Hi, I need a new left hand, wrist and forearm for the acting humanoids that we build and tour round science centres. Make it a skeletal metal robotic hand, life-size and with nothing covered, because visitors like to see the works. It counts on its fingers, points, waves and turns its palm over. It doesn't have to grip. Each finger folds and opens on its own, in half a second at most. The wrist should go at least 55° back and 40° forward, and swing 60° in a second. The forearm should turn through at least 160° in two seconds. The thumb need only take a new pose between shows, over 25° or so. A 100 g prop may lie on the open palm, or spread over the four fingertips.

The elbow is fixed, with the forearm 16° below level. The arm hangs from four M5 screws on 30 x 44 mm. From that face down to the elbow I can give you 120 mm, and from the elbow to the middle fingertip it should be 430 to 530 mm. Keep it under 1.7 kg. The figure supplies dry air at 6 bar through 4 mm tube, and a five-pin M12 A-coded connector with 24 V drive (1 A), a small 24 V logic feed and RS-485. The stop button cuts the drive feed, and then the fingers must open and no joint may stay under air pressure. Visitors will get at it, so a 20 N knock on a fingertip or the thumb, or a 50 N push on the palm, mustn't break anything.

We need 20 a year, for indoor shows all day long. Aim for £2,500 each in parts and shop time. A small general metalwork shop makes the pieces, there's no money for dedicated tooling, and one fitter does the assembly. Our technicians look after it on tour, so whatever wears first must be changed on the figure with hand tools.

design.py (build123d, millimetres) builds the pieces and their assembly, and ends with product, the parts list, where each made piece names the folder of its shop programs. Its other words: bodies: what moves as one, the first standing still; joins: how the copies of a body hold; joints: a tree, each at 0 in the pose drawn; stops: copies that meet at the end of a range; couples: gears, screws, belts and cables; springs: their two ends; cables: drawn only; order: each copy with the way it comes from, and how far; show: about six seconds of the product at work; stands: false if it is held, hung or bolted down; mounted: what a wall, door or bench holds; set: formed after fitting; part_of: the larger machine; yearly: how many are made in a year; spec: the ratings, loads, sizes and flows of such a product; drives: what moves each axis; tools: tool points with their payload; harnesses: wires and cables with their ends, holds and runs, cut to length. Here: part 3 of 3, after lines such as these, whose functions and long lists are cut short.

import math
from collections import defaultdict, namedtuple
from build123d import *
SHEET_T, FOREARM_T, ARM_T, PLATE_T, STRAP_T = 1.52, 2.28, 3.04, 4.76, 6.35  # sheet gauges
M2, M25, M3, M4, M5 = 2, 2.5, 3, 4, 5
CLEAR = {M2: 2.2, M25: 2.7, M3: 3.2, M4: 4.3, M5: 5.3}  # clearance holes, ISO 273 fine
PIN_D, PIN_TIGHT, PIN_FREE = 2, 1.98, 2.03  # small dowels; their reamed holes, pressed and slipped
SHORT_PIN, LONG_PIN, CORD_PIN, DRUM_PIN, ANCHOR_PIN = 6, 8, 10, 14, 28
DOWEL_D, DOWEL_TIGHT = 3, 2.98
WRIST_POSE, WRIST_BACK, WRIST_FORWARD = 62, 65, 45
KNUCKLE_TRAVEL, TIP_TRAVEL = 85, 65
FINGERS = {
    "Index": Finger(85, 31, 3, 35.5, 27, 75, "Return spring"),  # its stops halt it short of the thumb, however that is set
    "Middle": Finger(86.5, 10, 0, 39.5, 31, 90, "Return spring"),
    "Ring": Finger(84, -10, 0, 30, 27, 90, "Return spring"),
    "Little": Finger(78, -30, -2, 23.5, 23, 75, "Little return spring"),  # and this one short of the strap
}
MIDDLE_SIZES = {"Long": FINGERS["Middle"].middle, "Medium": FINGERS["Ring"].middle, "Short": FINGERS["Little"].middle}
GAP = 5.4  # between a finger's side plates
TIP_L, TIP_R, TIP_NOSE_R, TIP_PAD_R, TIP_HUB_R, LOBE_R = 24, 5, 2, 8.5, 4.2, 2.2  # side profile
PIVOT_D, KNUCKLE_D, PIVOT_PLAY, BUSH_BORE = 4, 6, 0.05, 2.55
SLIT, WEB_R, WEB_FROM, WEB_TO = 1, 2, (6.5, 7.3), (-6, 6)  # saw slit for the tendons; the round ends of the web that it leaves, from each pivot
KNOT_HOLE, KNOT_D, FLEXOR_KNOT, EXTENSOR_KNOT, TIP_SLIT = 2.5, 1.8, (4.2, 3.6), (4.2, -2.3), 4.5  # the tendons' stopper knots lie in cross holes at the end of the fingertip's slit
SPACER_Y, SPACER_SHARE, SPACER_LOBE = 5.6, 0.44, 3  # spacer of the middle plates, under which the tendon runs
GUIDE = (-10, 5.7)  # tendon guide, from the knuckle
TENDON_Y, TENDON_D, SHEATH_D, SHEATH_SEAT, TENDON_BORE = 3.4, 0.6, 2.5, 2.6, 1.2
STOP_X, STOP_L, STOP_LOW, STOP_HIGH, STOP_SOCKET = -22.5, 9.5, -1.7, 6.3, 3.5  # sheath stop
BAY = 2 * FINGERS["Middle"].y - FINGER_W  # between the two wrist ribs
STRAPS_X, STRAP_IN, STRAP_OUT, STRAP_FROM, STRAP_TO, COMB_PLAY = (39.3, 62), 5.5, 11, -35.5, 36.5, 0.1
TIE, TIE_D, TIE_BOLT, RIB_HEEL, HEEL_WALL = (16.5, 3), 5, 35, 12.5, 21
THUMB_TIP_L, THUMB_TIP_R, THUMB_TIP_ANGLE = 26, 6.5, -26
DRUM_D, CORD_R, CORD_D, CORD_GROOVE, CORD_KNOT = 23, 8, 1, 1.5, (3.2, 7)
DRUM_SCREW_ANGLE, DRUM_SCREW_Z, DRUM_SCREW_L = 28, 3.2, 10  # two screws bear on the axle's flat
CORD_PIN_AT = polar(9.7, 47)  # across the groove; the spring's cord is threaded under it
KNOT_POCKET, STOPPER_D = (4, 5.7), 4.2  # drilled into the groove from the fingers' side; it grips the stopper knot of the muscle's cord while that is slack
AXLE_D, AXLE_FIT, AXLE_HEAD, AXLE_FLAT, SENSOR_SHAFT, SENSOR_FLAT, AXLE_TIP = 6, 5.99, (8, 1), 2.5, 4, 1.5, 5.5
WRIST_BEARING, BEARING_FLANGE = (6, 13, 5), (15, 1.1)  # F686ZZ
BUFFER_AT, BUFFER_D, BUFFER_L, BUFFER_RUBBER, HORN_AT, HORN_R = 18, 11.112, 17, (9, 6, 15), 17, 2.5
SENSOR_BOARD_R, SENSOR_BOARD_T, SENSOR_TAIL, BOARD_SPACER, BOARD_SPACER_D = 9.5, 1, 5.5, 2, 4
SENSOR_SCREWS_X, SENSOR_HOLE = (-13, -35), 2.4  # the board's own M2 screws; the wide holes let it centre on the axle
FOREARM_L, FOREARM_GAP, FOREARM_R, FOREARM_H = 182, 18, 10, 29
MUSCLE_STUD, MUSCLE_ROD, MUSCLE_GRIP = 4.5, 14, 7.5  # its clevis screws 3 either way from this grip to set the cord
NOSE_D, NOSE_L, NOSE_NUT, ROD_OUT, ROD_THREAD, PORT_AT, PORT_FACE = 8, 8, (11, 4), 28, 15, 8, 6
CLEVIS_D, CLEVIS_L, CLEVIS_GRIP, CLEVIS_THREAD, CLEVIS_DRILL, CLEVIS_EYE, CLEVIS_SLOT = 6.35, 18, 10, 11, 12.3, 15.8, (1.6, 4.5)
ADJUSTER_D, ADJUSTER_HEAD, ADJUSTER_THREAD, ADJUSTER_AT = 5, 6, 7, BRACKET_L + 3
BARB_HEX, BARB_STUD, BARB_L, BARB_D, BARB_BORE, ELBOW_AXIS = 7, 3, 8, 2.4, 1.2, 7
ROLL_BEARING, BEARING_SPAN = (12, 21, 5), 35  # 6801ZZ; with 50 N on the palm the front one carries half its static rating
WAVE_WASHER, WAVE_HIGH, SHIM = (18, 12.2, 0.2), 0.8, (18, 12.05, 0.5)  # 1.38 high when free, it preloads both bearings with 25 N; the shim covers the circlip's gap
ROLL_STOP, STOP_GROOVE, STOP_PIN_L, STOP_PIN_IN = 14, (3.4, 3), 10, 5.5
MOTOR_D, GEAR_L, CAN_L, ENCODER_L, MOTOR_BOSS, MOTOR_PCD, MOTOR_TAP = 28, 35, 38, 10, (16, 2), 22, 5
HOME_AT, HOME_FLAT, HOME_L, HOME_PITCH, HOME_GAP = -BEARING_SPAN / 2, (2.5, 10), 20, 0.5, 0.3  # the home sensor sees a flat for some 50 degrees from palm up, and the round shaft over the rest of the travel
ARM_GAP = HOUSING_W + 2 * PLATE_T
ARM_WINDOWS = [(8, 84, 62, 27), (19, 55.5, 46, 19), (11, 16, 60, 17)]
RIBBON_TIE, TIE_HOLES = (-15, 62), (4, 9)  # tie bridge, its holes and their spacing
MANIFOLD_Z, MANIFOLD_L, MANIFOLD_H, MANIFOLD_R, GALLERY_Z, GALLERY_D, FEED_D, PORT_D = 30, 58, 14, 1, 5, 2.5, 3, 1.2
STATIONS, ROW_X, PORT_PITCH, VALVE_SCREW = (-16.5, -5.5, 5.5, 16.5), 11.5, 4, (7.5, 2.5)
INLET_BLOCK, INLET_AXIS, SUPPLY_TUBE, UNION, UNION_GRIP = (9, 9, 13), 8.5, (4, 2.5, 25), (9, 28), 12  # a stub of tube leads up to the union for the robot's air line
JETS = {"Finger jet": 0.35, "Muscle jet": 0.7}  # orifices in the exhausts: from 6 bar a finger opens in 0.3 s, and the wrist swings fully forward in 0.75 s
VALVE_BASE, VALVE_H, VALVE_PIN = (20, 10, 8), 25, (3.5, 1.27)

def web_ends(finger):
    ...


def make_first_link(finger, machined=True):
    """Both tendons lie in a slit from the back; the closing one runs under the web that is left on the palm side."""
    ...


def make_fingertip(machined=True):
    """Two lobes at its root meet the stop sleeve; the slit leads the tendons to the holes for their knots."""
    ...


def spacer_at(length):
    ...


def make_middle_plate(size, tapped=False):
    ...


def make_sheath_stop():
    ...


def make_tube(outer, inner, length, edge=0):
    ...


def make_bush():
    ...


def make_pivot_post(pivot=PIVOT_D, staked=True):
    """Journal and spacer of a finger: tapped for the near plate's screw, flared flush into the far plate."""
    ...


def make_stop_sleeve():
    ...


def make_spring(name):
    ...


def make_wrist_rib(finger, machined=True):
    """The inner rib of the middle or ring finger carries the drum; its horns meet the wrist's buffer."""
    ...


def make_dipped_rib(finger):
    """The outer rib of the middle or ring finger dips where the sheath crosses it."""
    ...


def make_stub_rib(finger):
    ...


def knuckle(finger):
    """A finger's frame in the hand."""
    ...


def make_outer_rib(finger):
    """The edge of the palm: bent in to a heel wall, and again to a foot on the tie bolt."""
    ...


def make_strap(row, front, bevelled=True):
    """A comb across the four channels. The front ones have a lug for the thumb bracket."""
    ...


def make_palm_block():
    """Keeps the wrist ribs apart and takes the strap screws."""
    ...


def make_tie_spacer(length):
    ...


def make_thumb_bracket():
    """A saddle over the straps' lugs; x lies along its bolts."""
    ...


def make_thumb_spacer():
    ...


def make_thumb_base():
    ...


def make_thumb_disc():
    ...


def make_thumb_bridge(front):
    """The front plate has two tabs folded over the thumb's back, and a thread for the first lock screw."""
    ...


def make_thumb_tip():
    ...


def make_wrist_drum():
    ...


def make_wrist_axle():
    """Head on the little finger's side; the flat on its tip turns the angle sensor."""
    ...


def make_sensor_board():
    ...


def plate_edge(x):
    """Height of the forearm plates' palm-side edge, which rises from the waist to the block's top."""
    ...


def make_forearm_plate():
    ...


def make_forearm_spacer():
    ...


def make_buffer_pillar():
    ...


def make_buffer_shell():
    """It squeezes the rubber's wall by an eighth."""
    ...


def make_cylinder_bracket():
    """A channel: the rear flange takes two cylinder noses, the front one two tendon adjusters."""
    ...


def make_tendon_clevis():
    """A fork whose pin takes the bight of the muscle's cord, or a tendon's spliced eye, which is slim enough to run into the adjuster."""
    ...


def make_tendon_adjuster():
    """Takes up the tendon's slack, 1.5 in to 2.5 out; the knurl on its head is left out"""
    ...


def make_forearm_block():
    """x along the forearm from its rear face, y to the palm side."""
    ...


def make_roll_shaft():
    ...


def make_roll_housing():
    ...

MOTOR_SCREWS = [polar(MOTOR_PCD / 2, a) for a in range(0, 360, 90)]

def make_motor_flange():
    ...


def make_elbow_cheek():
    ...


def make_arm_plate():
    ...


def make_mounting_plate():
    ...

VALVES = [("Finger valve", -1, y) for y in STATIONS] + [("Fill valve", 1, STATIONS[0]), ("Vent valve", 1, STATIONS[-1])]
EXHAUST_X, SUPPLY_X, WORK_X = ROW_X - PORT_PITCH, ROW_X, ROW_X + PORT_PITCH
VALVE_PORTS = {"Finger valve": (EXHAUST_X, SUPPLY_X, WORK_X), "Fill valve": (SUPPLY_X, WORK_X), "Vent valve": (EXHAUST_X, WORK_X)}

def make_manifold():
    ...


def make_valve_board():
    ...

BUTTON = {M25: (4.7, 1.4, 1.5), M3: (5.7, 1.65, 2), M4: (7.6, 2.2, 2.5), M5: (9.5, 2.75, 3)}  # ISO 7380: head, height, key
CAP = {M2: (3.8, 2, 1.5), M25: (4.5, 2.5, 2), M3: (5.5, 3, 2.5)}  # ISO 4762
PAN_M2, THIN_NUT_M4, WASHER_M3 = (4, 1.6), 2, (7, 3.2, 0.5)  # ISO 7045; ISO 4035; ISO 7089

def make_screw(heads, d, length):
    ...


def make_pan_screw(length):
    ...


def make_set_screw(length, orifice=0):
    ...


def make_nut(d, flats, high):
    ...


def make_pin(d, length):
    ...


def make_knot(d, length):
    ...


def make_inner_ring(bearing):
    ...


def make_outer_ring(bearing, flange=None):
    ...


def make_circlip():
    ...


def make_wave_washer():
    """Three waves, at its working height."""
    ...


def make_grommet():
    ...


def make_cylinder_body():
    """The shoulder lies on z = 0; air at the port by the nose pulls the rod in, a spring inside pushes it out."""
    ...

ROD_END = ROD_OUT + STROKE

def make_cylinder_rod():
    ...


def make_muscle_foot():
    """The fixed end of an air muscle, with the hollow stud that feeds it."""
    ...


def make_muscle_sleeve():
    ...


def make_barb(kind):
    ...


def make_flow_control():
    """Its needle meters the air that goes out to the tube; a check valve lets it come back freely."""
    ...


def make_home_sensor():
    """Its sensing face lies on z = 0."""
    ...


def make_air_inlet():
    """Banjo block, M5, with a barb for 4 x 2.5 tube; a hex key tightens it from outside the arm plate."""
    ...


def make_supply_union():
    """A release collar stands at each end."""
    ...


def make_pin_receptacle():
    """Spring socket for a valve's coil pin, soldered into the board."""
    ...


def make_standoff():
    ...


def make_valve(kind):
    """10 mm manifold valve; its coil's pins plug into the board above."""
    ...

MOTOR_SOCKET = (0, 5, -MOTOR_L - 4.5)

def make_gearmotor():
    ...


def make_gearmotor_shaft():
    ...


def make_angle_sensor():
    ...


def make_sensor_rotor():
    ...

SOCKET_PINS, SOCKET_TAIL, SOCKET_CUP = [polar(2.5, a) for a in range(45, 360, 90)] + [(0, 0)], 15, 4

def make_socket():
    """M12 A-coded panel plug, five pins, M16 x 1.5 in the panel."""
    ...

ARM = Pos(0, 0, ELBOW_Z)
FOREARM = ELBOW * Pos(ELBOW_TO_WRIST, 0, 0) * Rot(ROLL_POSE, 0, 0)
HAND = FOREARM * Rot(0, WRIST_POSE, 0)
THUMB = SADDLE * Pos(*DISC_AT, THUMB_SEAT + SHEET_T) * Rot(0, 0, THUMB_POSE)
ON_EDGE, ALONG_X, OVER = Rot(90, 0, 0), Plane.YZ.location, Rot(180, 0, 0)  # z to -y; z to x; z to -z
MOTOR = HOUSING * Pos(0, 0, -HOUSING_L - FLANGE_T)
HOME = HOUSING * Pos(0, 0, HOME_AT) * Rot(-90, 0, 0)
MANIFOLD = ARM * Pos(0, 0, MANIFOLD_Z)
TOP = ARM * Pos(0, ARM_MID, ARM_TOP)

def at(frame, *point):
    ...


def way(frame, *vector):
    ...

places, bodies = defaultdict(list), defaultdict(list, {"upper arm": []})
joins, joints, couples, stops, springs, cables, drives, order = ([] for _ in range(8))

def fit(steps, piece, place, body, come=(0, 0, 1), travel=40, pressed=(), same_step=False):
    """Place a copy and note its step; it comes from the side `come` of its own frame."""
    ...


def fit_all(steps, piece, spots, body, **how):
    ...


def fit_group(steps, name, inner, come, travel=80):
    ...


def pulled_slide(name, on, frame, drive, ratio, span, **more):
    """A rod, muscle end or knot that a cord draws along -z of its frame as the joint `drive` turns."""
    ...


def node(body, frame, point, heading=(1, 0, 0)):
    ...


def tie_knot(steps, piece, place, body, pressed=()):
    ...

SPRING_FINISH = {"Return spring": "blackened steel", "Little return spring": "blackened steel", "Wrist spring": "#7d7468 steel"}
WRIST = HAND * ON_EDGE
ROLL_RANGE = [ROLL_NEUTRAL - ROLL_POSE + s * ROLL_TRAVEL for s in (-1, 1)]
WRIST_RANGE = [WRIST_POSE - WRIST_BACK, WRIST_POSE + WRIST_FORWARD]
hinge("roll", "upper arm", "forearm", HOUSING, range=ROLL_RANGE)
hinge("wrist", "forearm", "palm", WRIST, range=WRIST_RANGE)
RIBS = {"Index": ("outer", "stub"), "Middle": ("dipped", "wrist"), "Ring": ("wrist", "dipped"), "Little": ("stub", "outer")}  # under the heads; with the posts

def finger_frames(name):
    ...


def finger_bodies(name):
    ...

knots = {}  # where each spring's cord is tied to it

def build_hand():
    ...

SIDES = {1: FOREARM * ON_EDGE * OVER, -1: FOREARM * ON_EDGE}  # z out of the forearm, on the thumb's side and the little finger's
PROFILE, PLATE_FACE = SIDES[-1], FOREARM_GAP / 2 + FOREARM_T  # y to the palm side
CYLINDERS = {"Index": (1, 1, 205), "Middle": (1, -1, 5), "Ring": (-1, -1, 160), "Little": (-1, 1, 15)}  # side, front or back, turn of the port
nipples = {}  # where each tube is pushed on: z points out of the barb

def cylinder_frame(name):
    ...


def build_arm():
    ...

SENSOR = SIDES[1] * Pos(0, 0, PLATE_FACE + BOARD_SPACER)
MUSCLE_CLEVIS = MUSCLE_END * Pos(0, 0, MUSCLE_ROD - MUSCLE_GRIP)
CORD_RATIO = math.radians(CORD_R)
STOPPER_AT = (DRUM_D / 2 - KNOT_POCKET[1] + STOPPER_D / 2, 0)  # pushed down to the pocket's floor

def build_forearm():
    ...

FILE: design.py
def build_wrist():
    axle = WRIST * Rot(0, 0, DRUM_SCREW_ANGLE + 90)
    fit_group(order, "hand", build_hand(), way(FOREARM, 1, 0, 0))
    fit(order, "Wrist axle", axle, "palm", travel=50)
    fit_all(order, "Button screw M2.5x10", [axle * Pos(0, -AXLE_FLAT - DRUM_SCREW_L, z) * ON_EDGE for z in (-DRUM_SCREW_Z, DRUM_SCREW_Z)], "palm", travel=20)
    tie_knot(order, "Stopper knot", WRIST * Pos(*STOPPER_AT) * ALONG_X, "palm", pressed=["Wrist drum-1"])
    tie_knot(order, "Cord knot", knots["wrist"], "wrist spring end")
    pulled_slide("wrist spring end", "forearm", knots["wrist"], "wrist", CORD_RATIO, [CORD_RATIO * a for a in WRIST_RANGE], slack=True)
    fit_all(order, "Board spacer", [SIDES[1] * Pos(x, 0, PLATE_FACE) for x in SENSOR_SCREWS_X], "forearm")
    steps = []
    board = fit(steps, "Sensor board", SENSOR, "forearm")
    joins.append([fit(steps, "Angle sensor", SENSOR * Pos(0, 0, SENSOR_BOARD_T), "forearm"), board, "solder"])
    fit(steps, "Sensor rotor", axle * OVER * Pos(0, 0, PLATE_FACE + BOARD_SPACER + SENSOR_BOARD_T + 0.05), "palm", same_step=True)
    fit_group(order, "wrist sensor", steps, way(SENSOR, 0, 0, 1))
    fit_all(order, "Pan screw M2x5", [SENSOR * Pos(x, 0, SENSOR_BOARD_T) for x in SENSOR_SCREWS_X], "forearm")


def lay_tendons():
    """Braided UHMWPE: two tendons to each fingertip, and the cords from the spring and the muscle to the drum."""
    # Each closing tendon ends in a spliced eye on its clevis pin. Both wrist cords are doubled, and are renewed with nothing taken apart:
    # the muscle's is threaded round its clevis pin, and its two tails, 215 N each at most, end in one stopper knot that is hauled hard and pressed into the drum's pocket;
    # the spring's is threaded round the drum's pin, hauled through the spring's loop and hitched. Eyes and doubled cords are drawn as single strands
    for name, f in FINGERS.items():
        n, rod, side = name.lower(), cylinder_frame(name), CYLINDERS[name][0]
        (root, mid, end), (first, middle, tip) = finger_frames(name), finger_bodies(name)
        post, knuckle_post, lap = (PIVOT_D + TENDON_D) / 2, (KNUCKLE_D + TENDON_D) / 2, 0.5
        sheath = [node("forearm", rod, (0, 0, ADJUSTER_AT + ADJUSTER_HEAD - 1), (0, 0, 1))]
        sheath += [node("palm", HAND, (x, side * y, z), (1, side * dy, 0)) for x, y, z, dy in SHEATH_WAYS[name]]
        sheath.append(node("palm", root, (STOP_X + 1, TENDON_Y)))
        cables.append({"d": SHEATH_D, "finish": "#7f9fdc plastic", "through": sheath})
        cables.append({"d": TENDON_D, "finish": "#d9bf62 cord", "through": [
            node(f"{n} rod", rod, (0, 0, ROD_END - CLEVIS_GRIP + CLEVIS_EYE + PIN_D / 2), (0, 0, 1)), *sheath, node("palm", root, (GUIDE[0], TENDON_Y)),
            *[node(first, root, (x, y - WEB_R - TENDON_D / 2)) for x, y in web_ends(name)],
            node(middle, mid, (spacer_at(f.middle)[0], SPACER_Y - post)), node(tip, end, FLEXOR_KNOT)]})
        cables.append({"d": TENDON_D, "finish": "#d9bf62 cord", "through": [
            node(f"{n} spring end", knots[n], (0, 0, 0), (0, 0, 1)), node("palm", root, (-lap, -knuckle_post)),
            node(first, root, (lap, -knuckle_post)), node(first, mid, (-lap, -post)), node(middle, mid, (lap, -post)), node(middle, end, (-lap, -post)),
            node(tip, end, (lap, -post)), node(tip, end, EXTENSOR_KNOT)]})
    starts = {1: node("wrist spring end", knots["wrist"], (0, 0, CORD_KNOT[1] / 2), (0, 0, 1)), -1: node("muscle", MUSCLE_CLEVIS, (0, 0, CLEVIS_EYE + PIN_D / 2), (0, 0, 1))}
    for side, anchor, d in ((1, Vector(*CORD_PIN_AT), PIN_D), (-1, Vector(*STOPPER_AT), STOPPER_D)):
        onward = Vector(anchor.Y, -anchor.X).normalized() * side
        cables.append({"d": CORD_D, "finish": "#8a8078 cord", "through": [
            starts[side], node("forearm", PROFILE, (-3, side * (CORD_R + 0.2)), (1, -side * 0.07, 0)), node("palm", WRIST, tuple(anchor - onward * d / 2), tuple(onward))]})
    cables.append({"d": 2 * CORD_D, "finish": "#c9b8a4 cord", "through": [  # the knot's two tails, hitched together
        node("wrist spring end", knots["wrist"], (0, 0, 0), (0, 1, 1)), node("wrist spring end", knots["wrist"], KNOT_TAIL, (0, 1, 2))]})


KNOT_TAIL = (1, 7, 14)
# The sheaths' way over the wrist and through the palm: x, distance from the hand's middle, z, outward slope
SHEATH_WAYS = {
    "Index": [(2, 27, 2, 0), (22, 24.3, 4.2, 0.1), (32, 28, TENDON_Y, 0.1)],
    "Middle": [(3.5, 21, 2, 0.15), (22, 23, 1.8, -0.1), (43, 16.2, 3.8, -0.3), (58, 10.6, TENDON_Y, -0.2)],
    "Ring": [(3.5, 18.5, 1.5, 0.3), (22, 23.2, 1.8, -0.1), (43, 16.2, 3.8, -0.3), (58, 10.4, TENDON_Y, -0.2)],
    "Little": [(2, 20.5, 4, 0.1), (22, 24.6, 4.2, 0.2), (32, 28.2, TENDON_Y, 0.1)],
}


# ================================================================ tubes and leads: points from the elbow
TUBE_D = 3
TUBES = {  # colour, free length, loop from the actuator to its valve
    "index": ("white", 230, [(-20, -172, -23), (-34, -162, -18), (-50, -143, -14), (-63, -120, -12), (-67, -97, -14), (-62, -72, -15), (-50, -47, -13), (-38, -24, -3), (-31, -9, 10)]),
    "middle": ("white", 220, [(32, -141, -26), (17, -120, -10), (-4, -100, -3), (-21, -84, -1), (-38, -68, -4), (-48, -50, -8), (-43, -31, -8), (-32, -19, 7)]),
    "ring": ("white", 275, [(-26, -153, -88), (-41, -146, -91), (-60, -134, -89), (-73, -118, -79), (-77, -98, -61), (-72, -76, -40), (-59, -50, -22), (-44, -18, -9), (-34, 8, 7)]),
    "little": ("white", 240, [(-47, -163, -41), (-64, -148, -43), (-73, -126, -49), (-71, -100, -52), (-57, -70, -46), (-44, -42, -31), (-36, -18, -13), (-31, 0, 7)]),
    "fill": ("red", 155, [(42, -68, -30), (49, -40, -19), (46, -15, -6), (34, -13, 12)]),
    "vent": ("red", 230, [(-10, -70, -54), (-24, -48, -52), (-28, -28, -40), (-13, -6, -31), (17, 12, -25), (44, 20, -8), (34, 17, 11)]),
}
RIBBON_RISE, FOREARM_TIES = (-40, 19, 30), {"wrist": -88, "forearm": -160}  # from the wrist; the ties keep the ribbon on the plate's edge, off the spring
RIBBON_WAY = [(-8, -112, -10), (-24, -96, -8), (-38, -76, -10), (-39, -50, -2), (-30, -28, 28)]
RIBBON_NETS = ["GND", "+5V", "GND", "WRIST", "GND"]
MOTOR_WIRES = {"MOTOR_A": ("red", 0.5), "MOTOR_B": ("white", 0.5), "GND": ("black", 0.02), "+5V": ("blue", 0.02), "ENC_A": ("yellow", 0.01), "ENC_B": ("green", 0.01)}
HOME_WIRES = {"VIN": "brown", "HOME_IN": "black", "GND": "blue"}
SUPPLY_WIRES = {"DRIVE24": ("brown", 0.75), "LOGIC24": ("white", 0.05), "GND": ("blue", 0.8), "BUS_A": ("black", 0.05), "BUS_B": ("grey", 0.05)}  # colour, amps


def tube(name):
    colour, length, loop = TUBES[name]
    ends = {end: {"on": nipples[key][0], "by": "fitting", "at": at(nipples[key][1], 0, 0, 0), "out": way(nipples[key][1], 0, 0, 1)}
            for end, key in (("actuator", name), ("valve", name + " valve"))}
    return {"name": f"{name.title()} tube", "ends": ends, "runs": [["actuator", length, *[at(ARM, *p) for p in loop], "valve"]],
            "cables": [{"kind": f"{colour} PU hose 3x2", "d": TUBE_D, "from": "actuator", "to": "valve"}]}


def sensor_ribbon():
    x, (y, z) = -ARM_GAP / 2 - ARM_T - 0.6, RIBBON_TIE
    return {"name": "Sensor ribbon",
            "ends": {"sensor": {"board": "Sensor board-1", "ref": "J1"}, "node": {"board": "Valve board-1", "ref": "J3"}},
            "holds": {**{name: {"tie": "Forearm plate-2", "at": at(FOREARM, place, (FOREARM_GAP + FOREARM_T) / 2, plate_edge(place) + 0.8),
                                "along": way(FOREARM, -1, 0, 0), "row": way(FOREARM, 0, 1, 0)} for name, place in FOREARM_TIES.items()},
                      "arm": {"tie": "Arm plate-1", "at": at(ARM, x, y, z), "along": [0, 0, 1], "row": [0, 1, 0]}},
            "runs": [{"via": ["sensor", 94, at(FOREARM, *RIBBON_RISE), "wrist", 73, "forearm", 190, *[at(ARM, *p) for p in RIBBON_WAY],
                              "arm", 55, at(ARM, x + 9, y, ARM_WINDOWS[0][1] + 3), "node"], "cover": "bonded"}],
            "wires": [[net, f"sensor.{pin}", f"node.{pin}", "AWG26 grey flex", 0.01] for pin, net in enumerate(RIBBON_NETS, 1)]}


def motor_lead():
    return {"name": "Motor lead", "after": "@valve block",
            "ends": {"node": {"board": "Valve board-1", "ref": "J2"},
                     "motor": {"on": "Gearmotor-1", "by": "JST GH 6", "at": at(MOTOR, *MOTOR_SOCKET), "out": way(MOTOR, 0, 0, -1), "row": way(MOTOR, -1, 0, 0)}},
            "runs": [{"via": ["node", 95, at(ARM, 9, 45, 78), at(ARM, 3, 45, 32), "motor"], "cover": "braid"}],
            "wires": [[net, f"node.{pin}", f"motor.{pin}", f"AWG26 {colour}", amps] for pin, (net, (colour, amps)) in enumerate(MOTOR_WIRES.items(), 1)]}

def home_lead():
    return {"name": "Home sensor lead", "after": "@valve block",
            "ends": {"sensor": {"on": "Home sensor-1", "by": "lead", "at": at(places["Home sensor"][0], 0, 0, HOME_L), "out": way(HOME, 0, 0, 1), "row": [1, 0, 0], "pitch": 1.1},
                     "node": {"board": "Valve board-1", "ref": "J4"}},
            "runs": [{"via": ["sensor", 150, at(ARM, 10, -48, 50), at(ARM, 13, -22, 92), "node"], "cover": "sleeve"}],
            "wires": [[net, f"sensor.{pin}", f"node.{pin}", f"AWG28 {colour}", 0.01] for pin, (net, colour) in enumerate(HOME_WIRES.items(), 1)]}


def supply_lead():
    cups = -SOCKET_TAIL - SOCKET_CUP
    return {"name": "Supply lead", "after": "@mount",
            "ends": {"socket": {"on": "Socket-1", "by": "solder", "at": at(TOP, 0, 0, cups), "out": [0, 0, -1],
                                "pins": {str(pin): at(TOP, *p, cups) for pin, p in enumerate(SOCKET_PINS, 1)}},
                     "node": {"board": "Valve board-1", "ref": "J1"}},
            "runs": [["socket", 55, at(ARM, -2, 12, 81), at(ARM, -8, 27, 92), "node"]],
            "wires": [[net, f"socket.{pin}", f"node.{pin}", f"AWG24 {colour}", amps] for pin, (net, (colour, amps)) in enumerate(SUPPLY_WIRES.items(), 1)]}


build_arm()
build_forearm()
build_wrist()
lay_tendons()

if __name__ == "__main__":
    def copies(name, piece):
        return [place * piece for place in places[name]]

    assembly = Compound(children=[
        *copies("Index first link", make_first_link("Index")),  # Index first link
        *copies("Middle first link", make_first_link("Middle")),  # Middle first link
        *copies("Ring first link", make_first_link("Ring")),  # Ring first link
        *copies("Little first link", make_first_link("Little")),  # Little first link
        *copies("Long middle plate", make_middle_plate("Long")),  # Long middle plate
        *copies("Long tapped plate", make_middle_plate("Long", tapped=True)),  # Long tapped plate
        *copies("Medium middle plate", make_middle_plate("Medium")),  # Medium middle plate
        *copies("Medium tapped plate", make_middle_plate("Medium", tapped=True)),  # Medium tapped plate
        *copies("Short middle plate", make_middle_plate("Short")),  # Short middle plate
        *copies("Short tapped plate", make_middle_plate("Short", tapped=True)),  # Short tapped plate
        *copies("Index outer rib", make_outer_rib("Index")),  # Index outer rib
        *copies("Index stub rib", make_stub_rib("Index")),  # Index stub rib
        *copies("Middle dipped rib", make_dipped_rib("Middle")),  # Middle dipped rib
        *copies("Middle wrist rib", make_wrist_rib("Middle")),  # Middle wrist rib
        *copies("Ring wrist rib", make_wrist_rib("Ring")),  # Ring wrist rib
        *copies("Ring dipped rib", make_dipped_rib("Ring")),  # Ring dipped rib
        *copies("Little stub rib", make_stub_rib("Little")),  # Little stub rib
        *copies("Little outer rib", make_outer_rib("Little")),  # Little outer rib
        *copies("Heel front strap", make_strap(0, front=True)),  # Heel front strap
        *copies("Heel back strap", make_strap(0, front=False)),  # Heel back strap
        *copies("Knuckle front strap", make_strap(1, front=True)),  # Knuckle front strap
        *copies("Knuckle back strap", make_strap(1, front=False)),  # Knuckle back strap
        *copies("Thumb front bridge", make_thumb_bridge(front=True)),  # Thumb front bridge
        *copies("Thumb back bridge", make_thumb_bridge(front=False)),  # Thumb back bridge
        *copies("Fingertip", make_fingertip()),  # Fingertip
        *copies("Sheath stop", make_sheath_stop()),  # Sheath stop
        *copies("Bush", make_bush()),  # Bush
        *copies("Pivot post", make_pivot_post()),  # Pivot post
        *copies("Knuckle post", make_pivot_post(KNUCKLE_D)),  # Knuckle post
        *copies("Pin receptacle", make_pin_receptacle()),  # Pin receptacle
        *copies("Stop sleeve", make_stop_sleeve()),  # Stop sleeve
        *copies("Return spring", make_spring("Return spring")),  # Return spring
        *copies("Little return spring", make_spring("Little return spring")),  # Little return spring
        *copies("Wrist spring", make_spring("Wrist spring")),  # Wrist spring
        *copies("Tendon knot", make_knot(KNOT_D, KNOT_D)),  # Tendon knot
        *copies("Cord knot", make_knot(*CORD_KNOT)),  # Cord knot
        *copies("Stopper knot", make_knot(STOPPER_D, STOPPER_D)),  # Stopper knot
        *copies("Palm block", make_palm_block()),  # Palm block
        *copies("Tie spacer", make_tie_spacer(BAY)),  # Tie spacer
        *copies("Tie bush", make_tie_spacer(GAP)),  # Tie bush
        *copies("Thumb spacer", make_thumb_spacer()),  # Thumb spacer
        *copies("Thumb bracket", make_thumb_bracket()),  # Thumb bracket
        *copies("Thumb base", make_thumb_base()),  # Thumb base
        *copies("Thumb disc", make_thumb_disc()),  # Thumb disc
        *copies("Thumb tip", make_thumb_tip()),  # Thumb tip
        *copies("Wrist drum", make_wrist_drum()),  # Wrist drum
        *copies("Wrist axle", make_wrist_axle()),  # Wrist axle
        *copies("Sensor board", make_sensor_board()),  # Sensor board
        *copies("Forearm plate", make_forearm_plate()),  # Forearm plate
        *copies("Forearm spacer", make_forearm_spacer()),  # Forearm spacer
        *copies("Buffer pillar", make_buffer_pillar()),  # Buffer pillar
        *copies("Buffer shell", make_buffer_shell()),  # Buffer shell
        *copies("Cylinder bracket", make_cylinder_bracket()),  # Cylinder bracket
        *copies("Tendon clevis", make_tendon_clevis()),  # Tendon clevis
        *copies("Tendon adjuster", make_tendon_adjuster()),  # Tendon adjuster
        *copies("Forearm block", make_forearm_block()),  # Forearm block
        *copies("Roll shaft", make_roll_shaft()),  # Roll shaft
        *copies("Roll housing", make_roll_housing()),  # Roll housing
        *copies("Motor flange", make_motor_flange()),  # Motor flange
        *copies("Elbow cheek", make_elbow_cheek()),  # Elbow cheek
        *copies("Arm plate", make_arm_plate()),  # Arm plate
        *copies("Mounting plate", make_mounting_plate()),  # Mounting plate
        *copies("Manifold", make_manifold()),  # Manifold
        *copies("Valve board", make_valve_board()),  # Valve board
        *copies("Cylinder body", make_cylinder_body()),  # Cylinder body
        *copies("Cylinder rod", make_cylinder_rod()),  # Cylinder rod
        *copies("Muscle foot", make_muscle_foot()),  # Muscle foot
        *copies("Muscle sleeve", make_muscle_sleeve()),  # Muscle sleeve
        *copies("Gearmotor", make_gearmotor()),  # Gearmotor
        *copies("Gearmotor shaft", make_gearmotor_shaft()),  # Gearmotor shaft
        *copies("Angle sensor", make_angle_sensor()),  # Angle sensor
        *copies("Sensor rotor", make_sensor_rotor()),  # Sensor rotor
        *copies("Air inlet", make_air_inlet()),  # Air inlet
        *copies("Supply tube", make_tube(*SUPPLY_TUBE)),  # Supply tube
        *copies("Supply union", make_supply_union()),  # Supply union
        *copies("Socket", make_socket()),  # Socket
        *copies("Circlip", make_circlip()),  # Circlip
        *copies("Wave washer", make_wave_washer()),  # Wave washer
        *copies("Shim ring", make_tube(*SHIM)),  # Shim ring
        *copies("Sheath grommet", make_grommet()),  # Sheath grommet
        *copies("Standoff", make_standoff()),  # Standoff
        *copies("Finger valve", make_valve("Finger valve")),  # Finger valve
        *copies("Fill valve", make_valve("Fill valve")),  # Fill valve
        *copies("Vent valve", make_valve("Vent valve")),  # Vent valve
        *copies("Straight barb", make_barb("Straight barb")),  # Straight barb
        *copies("Elbow barb", make_barb("Elbow barb")),  # Elbow barb
        *copies("Flow control", make_flow_control()),  # Flow control
        *copies("Finger jet", make_set_screw(3, JETS["Finger jet"])),  # Finger jet
        *copies("Muscle jet", make_set_screw(3, JETS["Muscle jet"])),  # Muscle jet
        *copies("Home sensor", make_home_sensor()),  # Home sensor
        *copies("Sensor nut", make_nut(M5, 7, 2.5)),  # Sensor nut
        *copies("Roll bearing outer", make_outer_ring(ROLL_BEARING)),  # Roll bearing outer
        *copies("Roll bearing inner", make_inner_ring(ROLL_BEARING)),  # Roll bearing inner
        *copies("Wrist bearing outer", make_outer_ring(WRIST_BEARING, BEARING_FLANGE)),  # Wrist bearing outer
        *copies("Wrist bearing inner", make_inner_ring(WRIST_BEARING)),  # Wrist bearing inner
        *copies("Wrist buffer", make_tube(*BUFFER_RUBBER)),  # Wrist buffer
        *copies("Board spacer", make_tube(BOARD_SPACER_D, CLEAR[M2], BOARD_SPACER)),  # Board spacer
        *copies("Link pin", make_pin(PIN_D, SHORT_PIN)),  # Link pin
        *copies("Cross pin", make_pin(PIN_D, LONG_PIN)),  # Cross pin
        *copies("Cord pin", make_pin(PIN_D, CORD_PIN)),  # Cord pin
        *copies("Drum pin", make_pin(PIN_D, DRUM_PIN)),  # Drum pin
        *copies("Spring anchor", make_pin(PIN_D, ANCHOR_PIN)),  # Spring anchor
        *copies("Shaft pin", make_pin(DOWEL_D, 16)),  # Shaft pin
        *copies("Roll stop pin", make_pin(DOWEL_D, STOP_PIN_L)),  # Roll stop pin
        *copies("Tie bolt", make_screw(CAP, M25, TIE_BOLT)),  # Tie bolt
        *copies("Thumb bolt", make_screw(BUTTON, M3, 35)),  # Thumb bolt
        *copies("Elbow bolt", make_screw(BUTTON, M5, 8)),  # Elbow bolt
        *copies("Valve screw", make_screw(CAP, M2, 12)),  # Valve screw
        *copies("Gallery plug", make_set_screw(3)),  # Gallery plug
        *copies("Washer M3", make_tube(*WASHER_M3)),  # Washer M3
        *copies("Nut M2", make_nut(M2, 4, 1.6)),  # Nut M2
        *copies("Nut M2.5", make_nut(M25, 5, 2)),  # Nut M2.5
        *copies("Nut M3", make_nut(M3, 5.5, 2.4)),  # Nut M3
        *copies("Thin nut M3", make_nut(M3, 5.5, 1.5)),  # Thin nut M3
        *copies("Thin nut M4", make_nut(M4, 7, THIN_NUT_M4)),  # Thin nut M4
        *copies("Nose nut", make_nut(NOSE_D, *NOSE_NUT)),  # Nose nut
        *copies("Socket nut", make_nut(16, 19, 3)),  # Socket nut
        *copies("Button screw M2.5x10", make_screw(BUTTON, M25, 10)),  # Button screw M2.5x10
        *copies("Button screw M2.5x12", make_screw(BUTTON, M25, 12)),  # Button screw M2.5x12
        *copies("Button screw M2.5x5", make_screw(BUTTON, M25, 5)),  # Button screw M2.5x5
        *copies("Button screw M3x14", make_screw(BUTTON, M3, 14)),  # Button screw M3x14
        *copies("Button screw M3x25", make_screw(BUTTON, M3, 25)),  # Button screw M3x25
        *copies("Button screw M3x6", make_screw(BUTTON, M3, 6)),  # Button screw M3x6
        *copies("Button screw M3x8", make_screw(BUTTON, M3, 8)),  # Button screw M3x8
        *copies("Button screw M4x10", make_screw(BUTTON, M4, 10)),  # Button screw M4x10
        *copies("Button screw M4x12", make_screw(BUTTON, M4, 12)),  # Button screw M4x12
        *copies("Button screw M4x8", make_screw(BUTTON, M4, 8)),  # Button screw M4x8
        *copies("Pan screw M2x5", make_pan_screw(5)),  # Pan screw M2x5
        *copies("Pan screw M2x10", make_pan_screw(10)),  # Pan screw M2x10
        *copies("Pan screw M2x12", make_pan_screw(12)),  # Pan screw M2x12
    ])

ALUMINIUM, STAINLESS = "aluminium 6061-T6", "stainless steel 304"
MADE = [  # material, finish, pieces
    (ALUMINIUM, "#857d76 anodised aluminium", [f"{name} first link" for name in FINGERS] + ["Sheath stop"]),
    (ALUMINIUM, "#5a5350 anodised aluminium", ["Fingertip", "Thumb base", "Thumb tip"] + [f"{row} {face} strap" for row in ("Heel", "Knuckle") for face in ("front", "back")]),
    (ALUMINIUM, "#2b2724 anodised aluminium", ["Palm block"]),
    (ALUMINIUM, "aluminium", ["Thumb disc", "Wrist drum", "Tie spacer", "Tie bush", "Thumb spacer", "Forearm plate", "Forearm block", "Roll housing", "Motor flange",
                              "Elbow cheek", "Arm plate", "Mounting plate", "Manifold"]),
    (STAINLESS, "stainless steel", [f"{size} {kind} plate" for size in MIDDLE_SIZES for kind in ("middle", "tapped")]
     + [f"{name} {kind} rib" for name, kinds in RIBS.items() for kind in kinds] + ["Thumb bracket", "Thumb front bridge", "Thumb back bridge", "Cylinder bracket", "Pivot post", "Knuckle post"]),
    ("stainless steel 303", "stainless steel", ["Bush", "Stop sleeve", "Wrist axle", "Roll shaft", "Forearm spacer", "Buffer pillar", "Buffer shell"]),
    ("brass C360", "brass", ["Tendon clevis", "Tendon adjuster"]),
    *[("spring steel", finish, [name]) for name, finish in SPRING_FINISH.items()],
    ("FR4", "green", ["Sensor board", "Valve board"]),
]


def thread(male, d, pitch, start, end):
    return {"male": male, "d": d, "pitch": pitch, "from": list(start), "to": list(end)}


def fingertip(name):
    return at(HAND * knuckle(name), FINGERS[name].first + FINGERS[name].middle + TIP_L - TIP_NOSE_R, 0, 0)


def port(x, y):
    return at(MANIFOLD, x, y, MANIFOLD_H - 1)


def air(inlet, outlet):
    return {"of": "air", "bar": 6, "in": inlet, "out": outlet, "bore": 1}


def unit(bought, material, finish, grams, *threads):
    return {"bought": bought, "material": material, "finish": finish, "grams": grams, "threads": list(threads)}


CYLINDER = "pen air cylinder 10 x 25, single acting, pulling, spring extended, nose M8 x 1, 40 N at 6 bar"
MUSCLE = "air muscle actuator 12 x 130, braided, 25 stroke, 430 N at 6 bar"
GEARMOTOR = "planetary gear motor 28 mm, 24 V, 8 W, 189:1, 30 rpm, 1.2 N m, keyed shaft, encoder"
POTENTIOMETER = "hollow-shaft position sensor potentiometer 10k, 16 mm"
FLANGED_BEARING = "flanged ball bearing F686ZZ 6 x 13 x 5"
STUD = thread(True, M5, 0.8, (0, 0, 0), (0, 0, -BARB_STUD))
BOUGHT = {
    "Cylinder body": unit(CYLINDER, "stainless steel and aluminium", "nickel", 24, thread(True, NOSE_D, 1, (0, 0, 0), (0, 0, NOSE_L)),
                          thread(False, M5, 0.8, (PORT_FACE, 0, -PORT_AT), (PORT_FACE - BARB_STUD - 0.5, 0, -PORT_AT))),
    "Cylinder rod": unit(CYLINDER, "stainless steel", "chrome", 7, thread(True, M4, 0.7, (0, 0, ROD_END - ROD_THREAD), (0, 0, ROD_END))),
    "Nose nut": unit("cylinder mounting nut M8 x 1, 11 across flats", "brass, nickel plated", "nickel", 1.8, thread(False, NOSE_D, 1, (0, 0, 0), (0, 0, NOSE_NUT[1]))),
    "Muscle foot": unit(MUSCLE, "aluminium and aramid braid", "#2b2724 plastic", 13, thread(True, M5, 0.8, (0, 0, 0), (0, 0, -MUSCLE_STUD))),
    "Muscle sleeve": unit(MUSCLE, "aluminium and aramid braid", "#2b2724 plastic", 14, thread(True, M4, 0.7, (0, 0, 0), (0, 0, MUSCLE_ROD))),
    "Gearmotor": unit(GEARMOTOR, "steel and zinc", "steel", 185, *[thread(False, M3, 0.5, (*p, 0), (*p, -MOTOR_TAP)) for p in MOTOR_SCREWS]),
    "Gearmotor shaft": unit(GEARMOTOR, "steel C45", "steel", 5),
    "Angle sensor": unit(POTENTIOMETER, "PBT", "#5f9457 plastic", 1),
    "Sensor rotor": unit(POTENTIOMETER, "acetal", "#d8d2b8 plastic", 0.2),
    "Finger valve": unit("solenoid valve 3/2, 10 mm, closed at rest, 24 V 1 W, plug-in pins", "PBT and steel", "grey plastic", 11),
    "Fill valve": unit("solenoid valve 2/2, 10 mm, closed at rest, 24 V 1 W, plug-in pins", "PBT and steel", "grey plastic", 11),
    "Vent valve": unit("solenoid valve 2/2, 10 mm, open at rest, 24 V 1 W, plug-in pins", "PBT and steel", "grey plastic", 11),
    "Straight barb": unit("hose barb fitting M5, 3 x 2 tube, straight", "brass", "nickel", 1.4, STUD),
    "Elbow barb": unit("hose barb fitting M5, 3 x 2 tube, swivel elbow", "brass", "brass", 3.4, STUD),
    "Flow control": unit("one-way flow control valve M3, fine needle with lock nut, swivel barb for 3 x 2 tube, 10 bar", "brass, nickel plated", "nickel", 3.5,
                         thread(True, M3, 0.5, (0, 0, 0), (0, 0, -BARB_STUD))),
    **{name: unit(f"orifice screw M3 x 3, bore {d}", "brass", "brass", 0.13, thread(True, M3, 0.5, (0, 0, 0), (0, 0, -3))) for name, d in JETS.items()},
    "Home sensor": unit("inductive proximity sensor M5 x 0.5, flush, 1 mm range, 10 to 30 V, NPN, with leads", "stainless steel", "stainless steel", 3,
                        thread(True, M5, HOME_PITCH, (0, 0, 0), (0, 0, HOME_L))),
    "Sensor nut": unit("sensor lock nut M5 x 0.5, 7 across flats", "stainless steel", "stainless steel", 0.4, thread(False, M5, HOME_PITCH, (0, 0, 0), (0, 0, 2.5))),
    "Tendon knot": unit("braided UHMWPE cord 0.6, knotted", "cord", "#d9bf62 cord", 0.01),
    "Cord knot": unit("braided UHMWPE cord 1, knotted", "cord", "#c9b8a4 cord", 0.05),
    "Stopper knot": unit("braided UHMWPE cord 1, doubled, stopper knot with melted ends", "cord", "#8a8078 cord", 0.05),
    "Air inlet": unit("banjo fitting M5, barb for 4 x 2.5 tube, hex socket, 10 bar", "brass and PBT", "#e6dfcc plastic", 3.5, thread(True, M5, 0.8, (0, 0, 0), (0, 0, -4))),
    "Supply tube": unit("PU air tube 4 x 2.5, 10 bar, cut to 25", "polyurethane", "black plastic", 0.23),
    "Supply union": unit("push-in union fitting for 4 mm tube, 10 bar", "PBT", "#2c4a9a plastic", 2),
    "Socket": unit("male panel connector M12 A, 5 pins, solder cups, 60 V, 4 A", "brass, nickel plated", "nickel", 21, thread(True, 16, 1.5, (0, 0, 0), (0, 0, -SOCKET_TAIL))),
    "Socket nut": unit("panel nut M16 x 1.5", "brass, nickel plated", "nickel", 2.8, thread(False, 16, 1.5, (0, 0, 0), (0, 0, 3))),
    "Standoff": unit("brass board pillar M3 x 25 with a 6 mm stud", "brass", "nickel", 5.4,
                     thread(True, M3, 0.5, (0, 0, 0), (0, 0, -6)), thread(False, M3, 0.5, (0, 0, VALVE_H), (0, 0, VALVE_H - 7))),
    "Circlip": unit("shaft circlip DIN 471 12 x 1, groove 11.5 x 1.1", "spring steel", "blackened steel", 0.5),
    "Wave washer": {**unit("wave spring washer 12 x 18 x 0.2, for 12 mm shaft, 25 N", "spring steel", "bright steel", 0.22), "flexible": True},
    "Shim ring": unit("shim ring 12 x 18 x 0.5, steel, DIN 988", "steel", "bright steel", 0.55),
    "Sheath grommet": unit("slim rubber grommet for an 8 mm hole, 8 x 6, 1.5 mm panel", "rubber", "black rubber", 0.15),
    "Wrist bearing outer": unit(FLANGED_BEARING, "bearing steel", "steel", 2.2),
    "Wrist bearing inner": unit(FLANGED_BEARING, "bearing steel", "steel", 0.9),
    "Wrist buffer": unit("rubber sleeve 6 x 9 x 15", "rubber NBR", "black rubber", 0.7),
    "Pin receptacle": unit("pin receptacle for 0.8 mm pins, 1.4 x 3.6, solder mount", "brass", "brass", 0.03),
    **{name: unit(f"hardened dowel pin ISO 8734 {d} m6 x {length}", "bearing steel 100Cr6", "steel", round(0.0061 * d * d * length, 2)) for name, d, length in (
        ("Link pin", PIN_D, SHORT_PIN), ("Cross pin", PIN_D, LONG_PIN), ("Cord pin", PIN_D, CORD_PIN), ("Drum pin", PIN_D, DRUM_PIN),
        ("Spring anchor", PIN_D, ANCHOR_PIN), ("Shaft pin", DOWEL_D, 16), ("Roll stop pin", DOWEL_D, STOP_PIN_L))},
    "Board spacer": unit("round spacer M2 x 2, bore 2.2, outside 4, nylon", "PA6", "white plastic", 0.02),
}
STANDARD = {
    "Roll bearing outer": "BEARING 6801", "Roll bearing inner": "BEARING 6801",
    "Tie bolt": f"ISO4762 M2.5x{TIE_BOLT}", "Thumb bolt": "ISO7380 M3x35", "Elbow bolt": "ISO7380 M5x8", "Valve screw": "ISO4762 M2x12",
    "Gallery plug": "ISO4026 M3x3",
    **{name: name.replace(kind, norm) for name in places for kind, norm in
       {"Button screw": "ISO7380", "Pan screw": "ISO7045", "Thin nut": "ISO4035", "Nut": "ISO4032", "Washer": "ISO7089"}.items() if name.startswith(kind)},
}
FIST = {name.lower(): KNUCKLE_TRAVEL for name in FINGERS}

product = {
    "name": "Skeletal robot hand with wrist and forearm",
    "yearly": 20,
    "pieces": {**{name: {"folder": name.lower().replace(" ", "_"), "material": material, "finish": finish, **({"set": True} if name.endswith(" post") else {})}
                  for material, finish, names in MADE for name in names},
               **BOUGHT, **{name: {"bought": norm, "finish": "stainless steel"} for name, norm in STANDARD.items()}},
    "bodies": dict(bodies), "joins": joins, "joints": joints, "couples": couples, "stops": stops, "springs": springs,
    "drives": drives,
    "tools": [{"on": "Knuckle front strap-1", "at": at(HAND, STRAPS_X[1], 0, STRAP_OUT), "payload_kg": 0.1},  # on the palm, or shared by the four fingertips
              *[{"on": bodies[f"{name.lower()} tip"][0], "at": fingertip(name), "payload_kg": 0.025} for name in FINGERS]],
    # Rails, all through the M12 socket and the supply lead to the valve board's J1, with the RS-485 bus:
    #   DRIVE24  24 V, 0.75 A, from the robot's supply through its stop button; fuse F1. The button cuts the valves and the motor:
    #            the fingers open, the muscle vents and the spring eases the wrist forward, and the controller reads the loss at R9 and R10.
    #   LOGIC24  24 V, 0.05 A, always on; fuse F2.   +5V  0.5 A from U2, for the controller, the bus driver, the encoder and the potentiometer.
    # Six valve coils, 42 mA each: switches Q1 to Q6 and diodes D1 to D6; the coils' pins plug into the board.
    # Roll motor, 0.5 A at most: bridge U3, J2, motor lead. Its encoder: inputs of U1, J2, motor lead. No joint has a brake.
    # Wrist potentiometer: analog input of U1, J3, sensor ribbon.
    # Roll home sensor, 10 mA from LOGIC24: input of U1 through D7, J4, home sensor lead. Its state tells on which side of its edge the forearm stands.
    # Air, 6 bar: union, inlet, manifold, valves, flow controls, six tubes; back through the valves and out by the jets.
    "cables": cables,
    "harnesses": [motor_lead(), home_lead(), supply_lead(), sensor_ribbon(), *[tube(name) for name in TUBES]],
    "order": order,
    "show": [
        {"move": {"roll": ROLL_RANGE[0], "wrist": WRIST_POSE, **FIST}, "seconds": 0.9},
        *[{"move": {name: 0}, "seconds": 0.45} for name in FIST],
        {"move": {"roll": ROLL_RANGE[1], "wrist": 20}, "seconds": 1.8},
        {"move": {"wrist": 85}, "seconds": 0.8},
        {"move": {"roll": 0, "wrist": 0}, "seconds": 1.4}],
    "stands": False, "mounted": ["Mounting plate-1"], "part_of": "acting humanoid robot",
    "spec": {"grams": 1300, "volts": 24,
             "loads": [  # a visitor's knock on a fingertip and on the thumb, a push on the palm; the air supply
                 {"on": "Fingertip-2", "newtons": 20, "way": way(HAND, 0, 0, -1), "at": fingertip("Middle")},
                 {"on": "Thumb tip-1", "newtons": 20, "way": way(THUMB, 0, 0, -1), "at": at(places["Thumb tip"][0], THUMB_TIP_L - TIP_PAD_R, 0, PLATE_T)},
                 {"on": "Knuckle front strap-1", "newtons": 50, "way": way(HAND, 0, 0, -1), "at": at(HAND, STRAPS_X[1], 0, STRAP_OUT)},
                 {"in": "Manifold-1", "bar": 6}],
             "flows": [air(at(MANIFOLD, ARM_GAP / 2, 0, GALLERY_Z), port(-SUPPLY_X, STATIONS[0])),
                       air(port(-WORK_X, STATIONS[0]), at(MANIFOLD, -ARM_GAP / 2, STATIONS[0], GALLERY_Z)),
                       air(port(WORK_X, STATIONS[0]), at(MANIFOLD, ARM_GAP / 2, STATIONS[0], GALLERY_Z)),
                       *[air(port(s * EXHAUST_X, y), at(MANIFOLD, s * EXHAUST_X, y, GALLERY_Z - 1.5)) for kind, s, y in VALVES if EXHAUST_X in VALVE_PORTS[kind]]]},
}
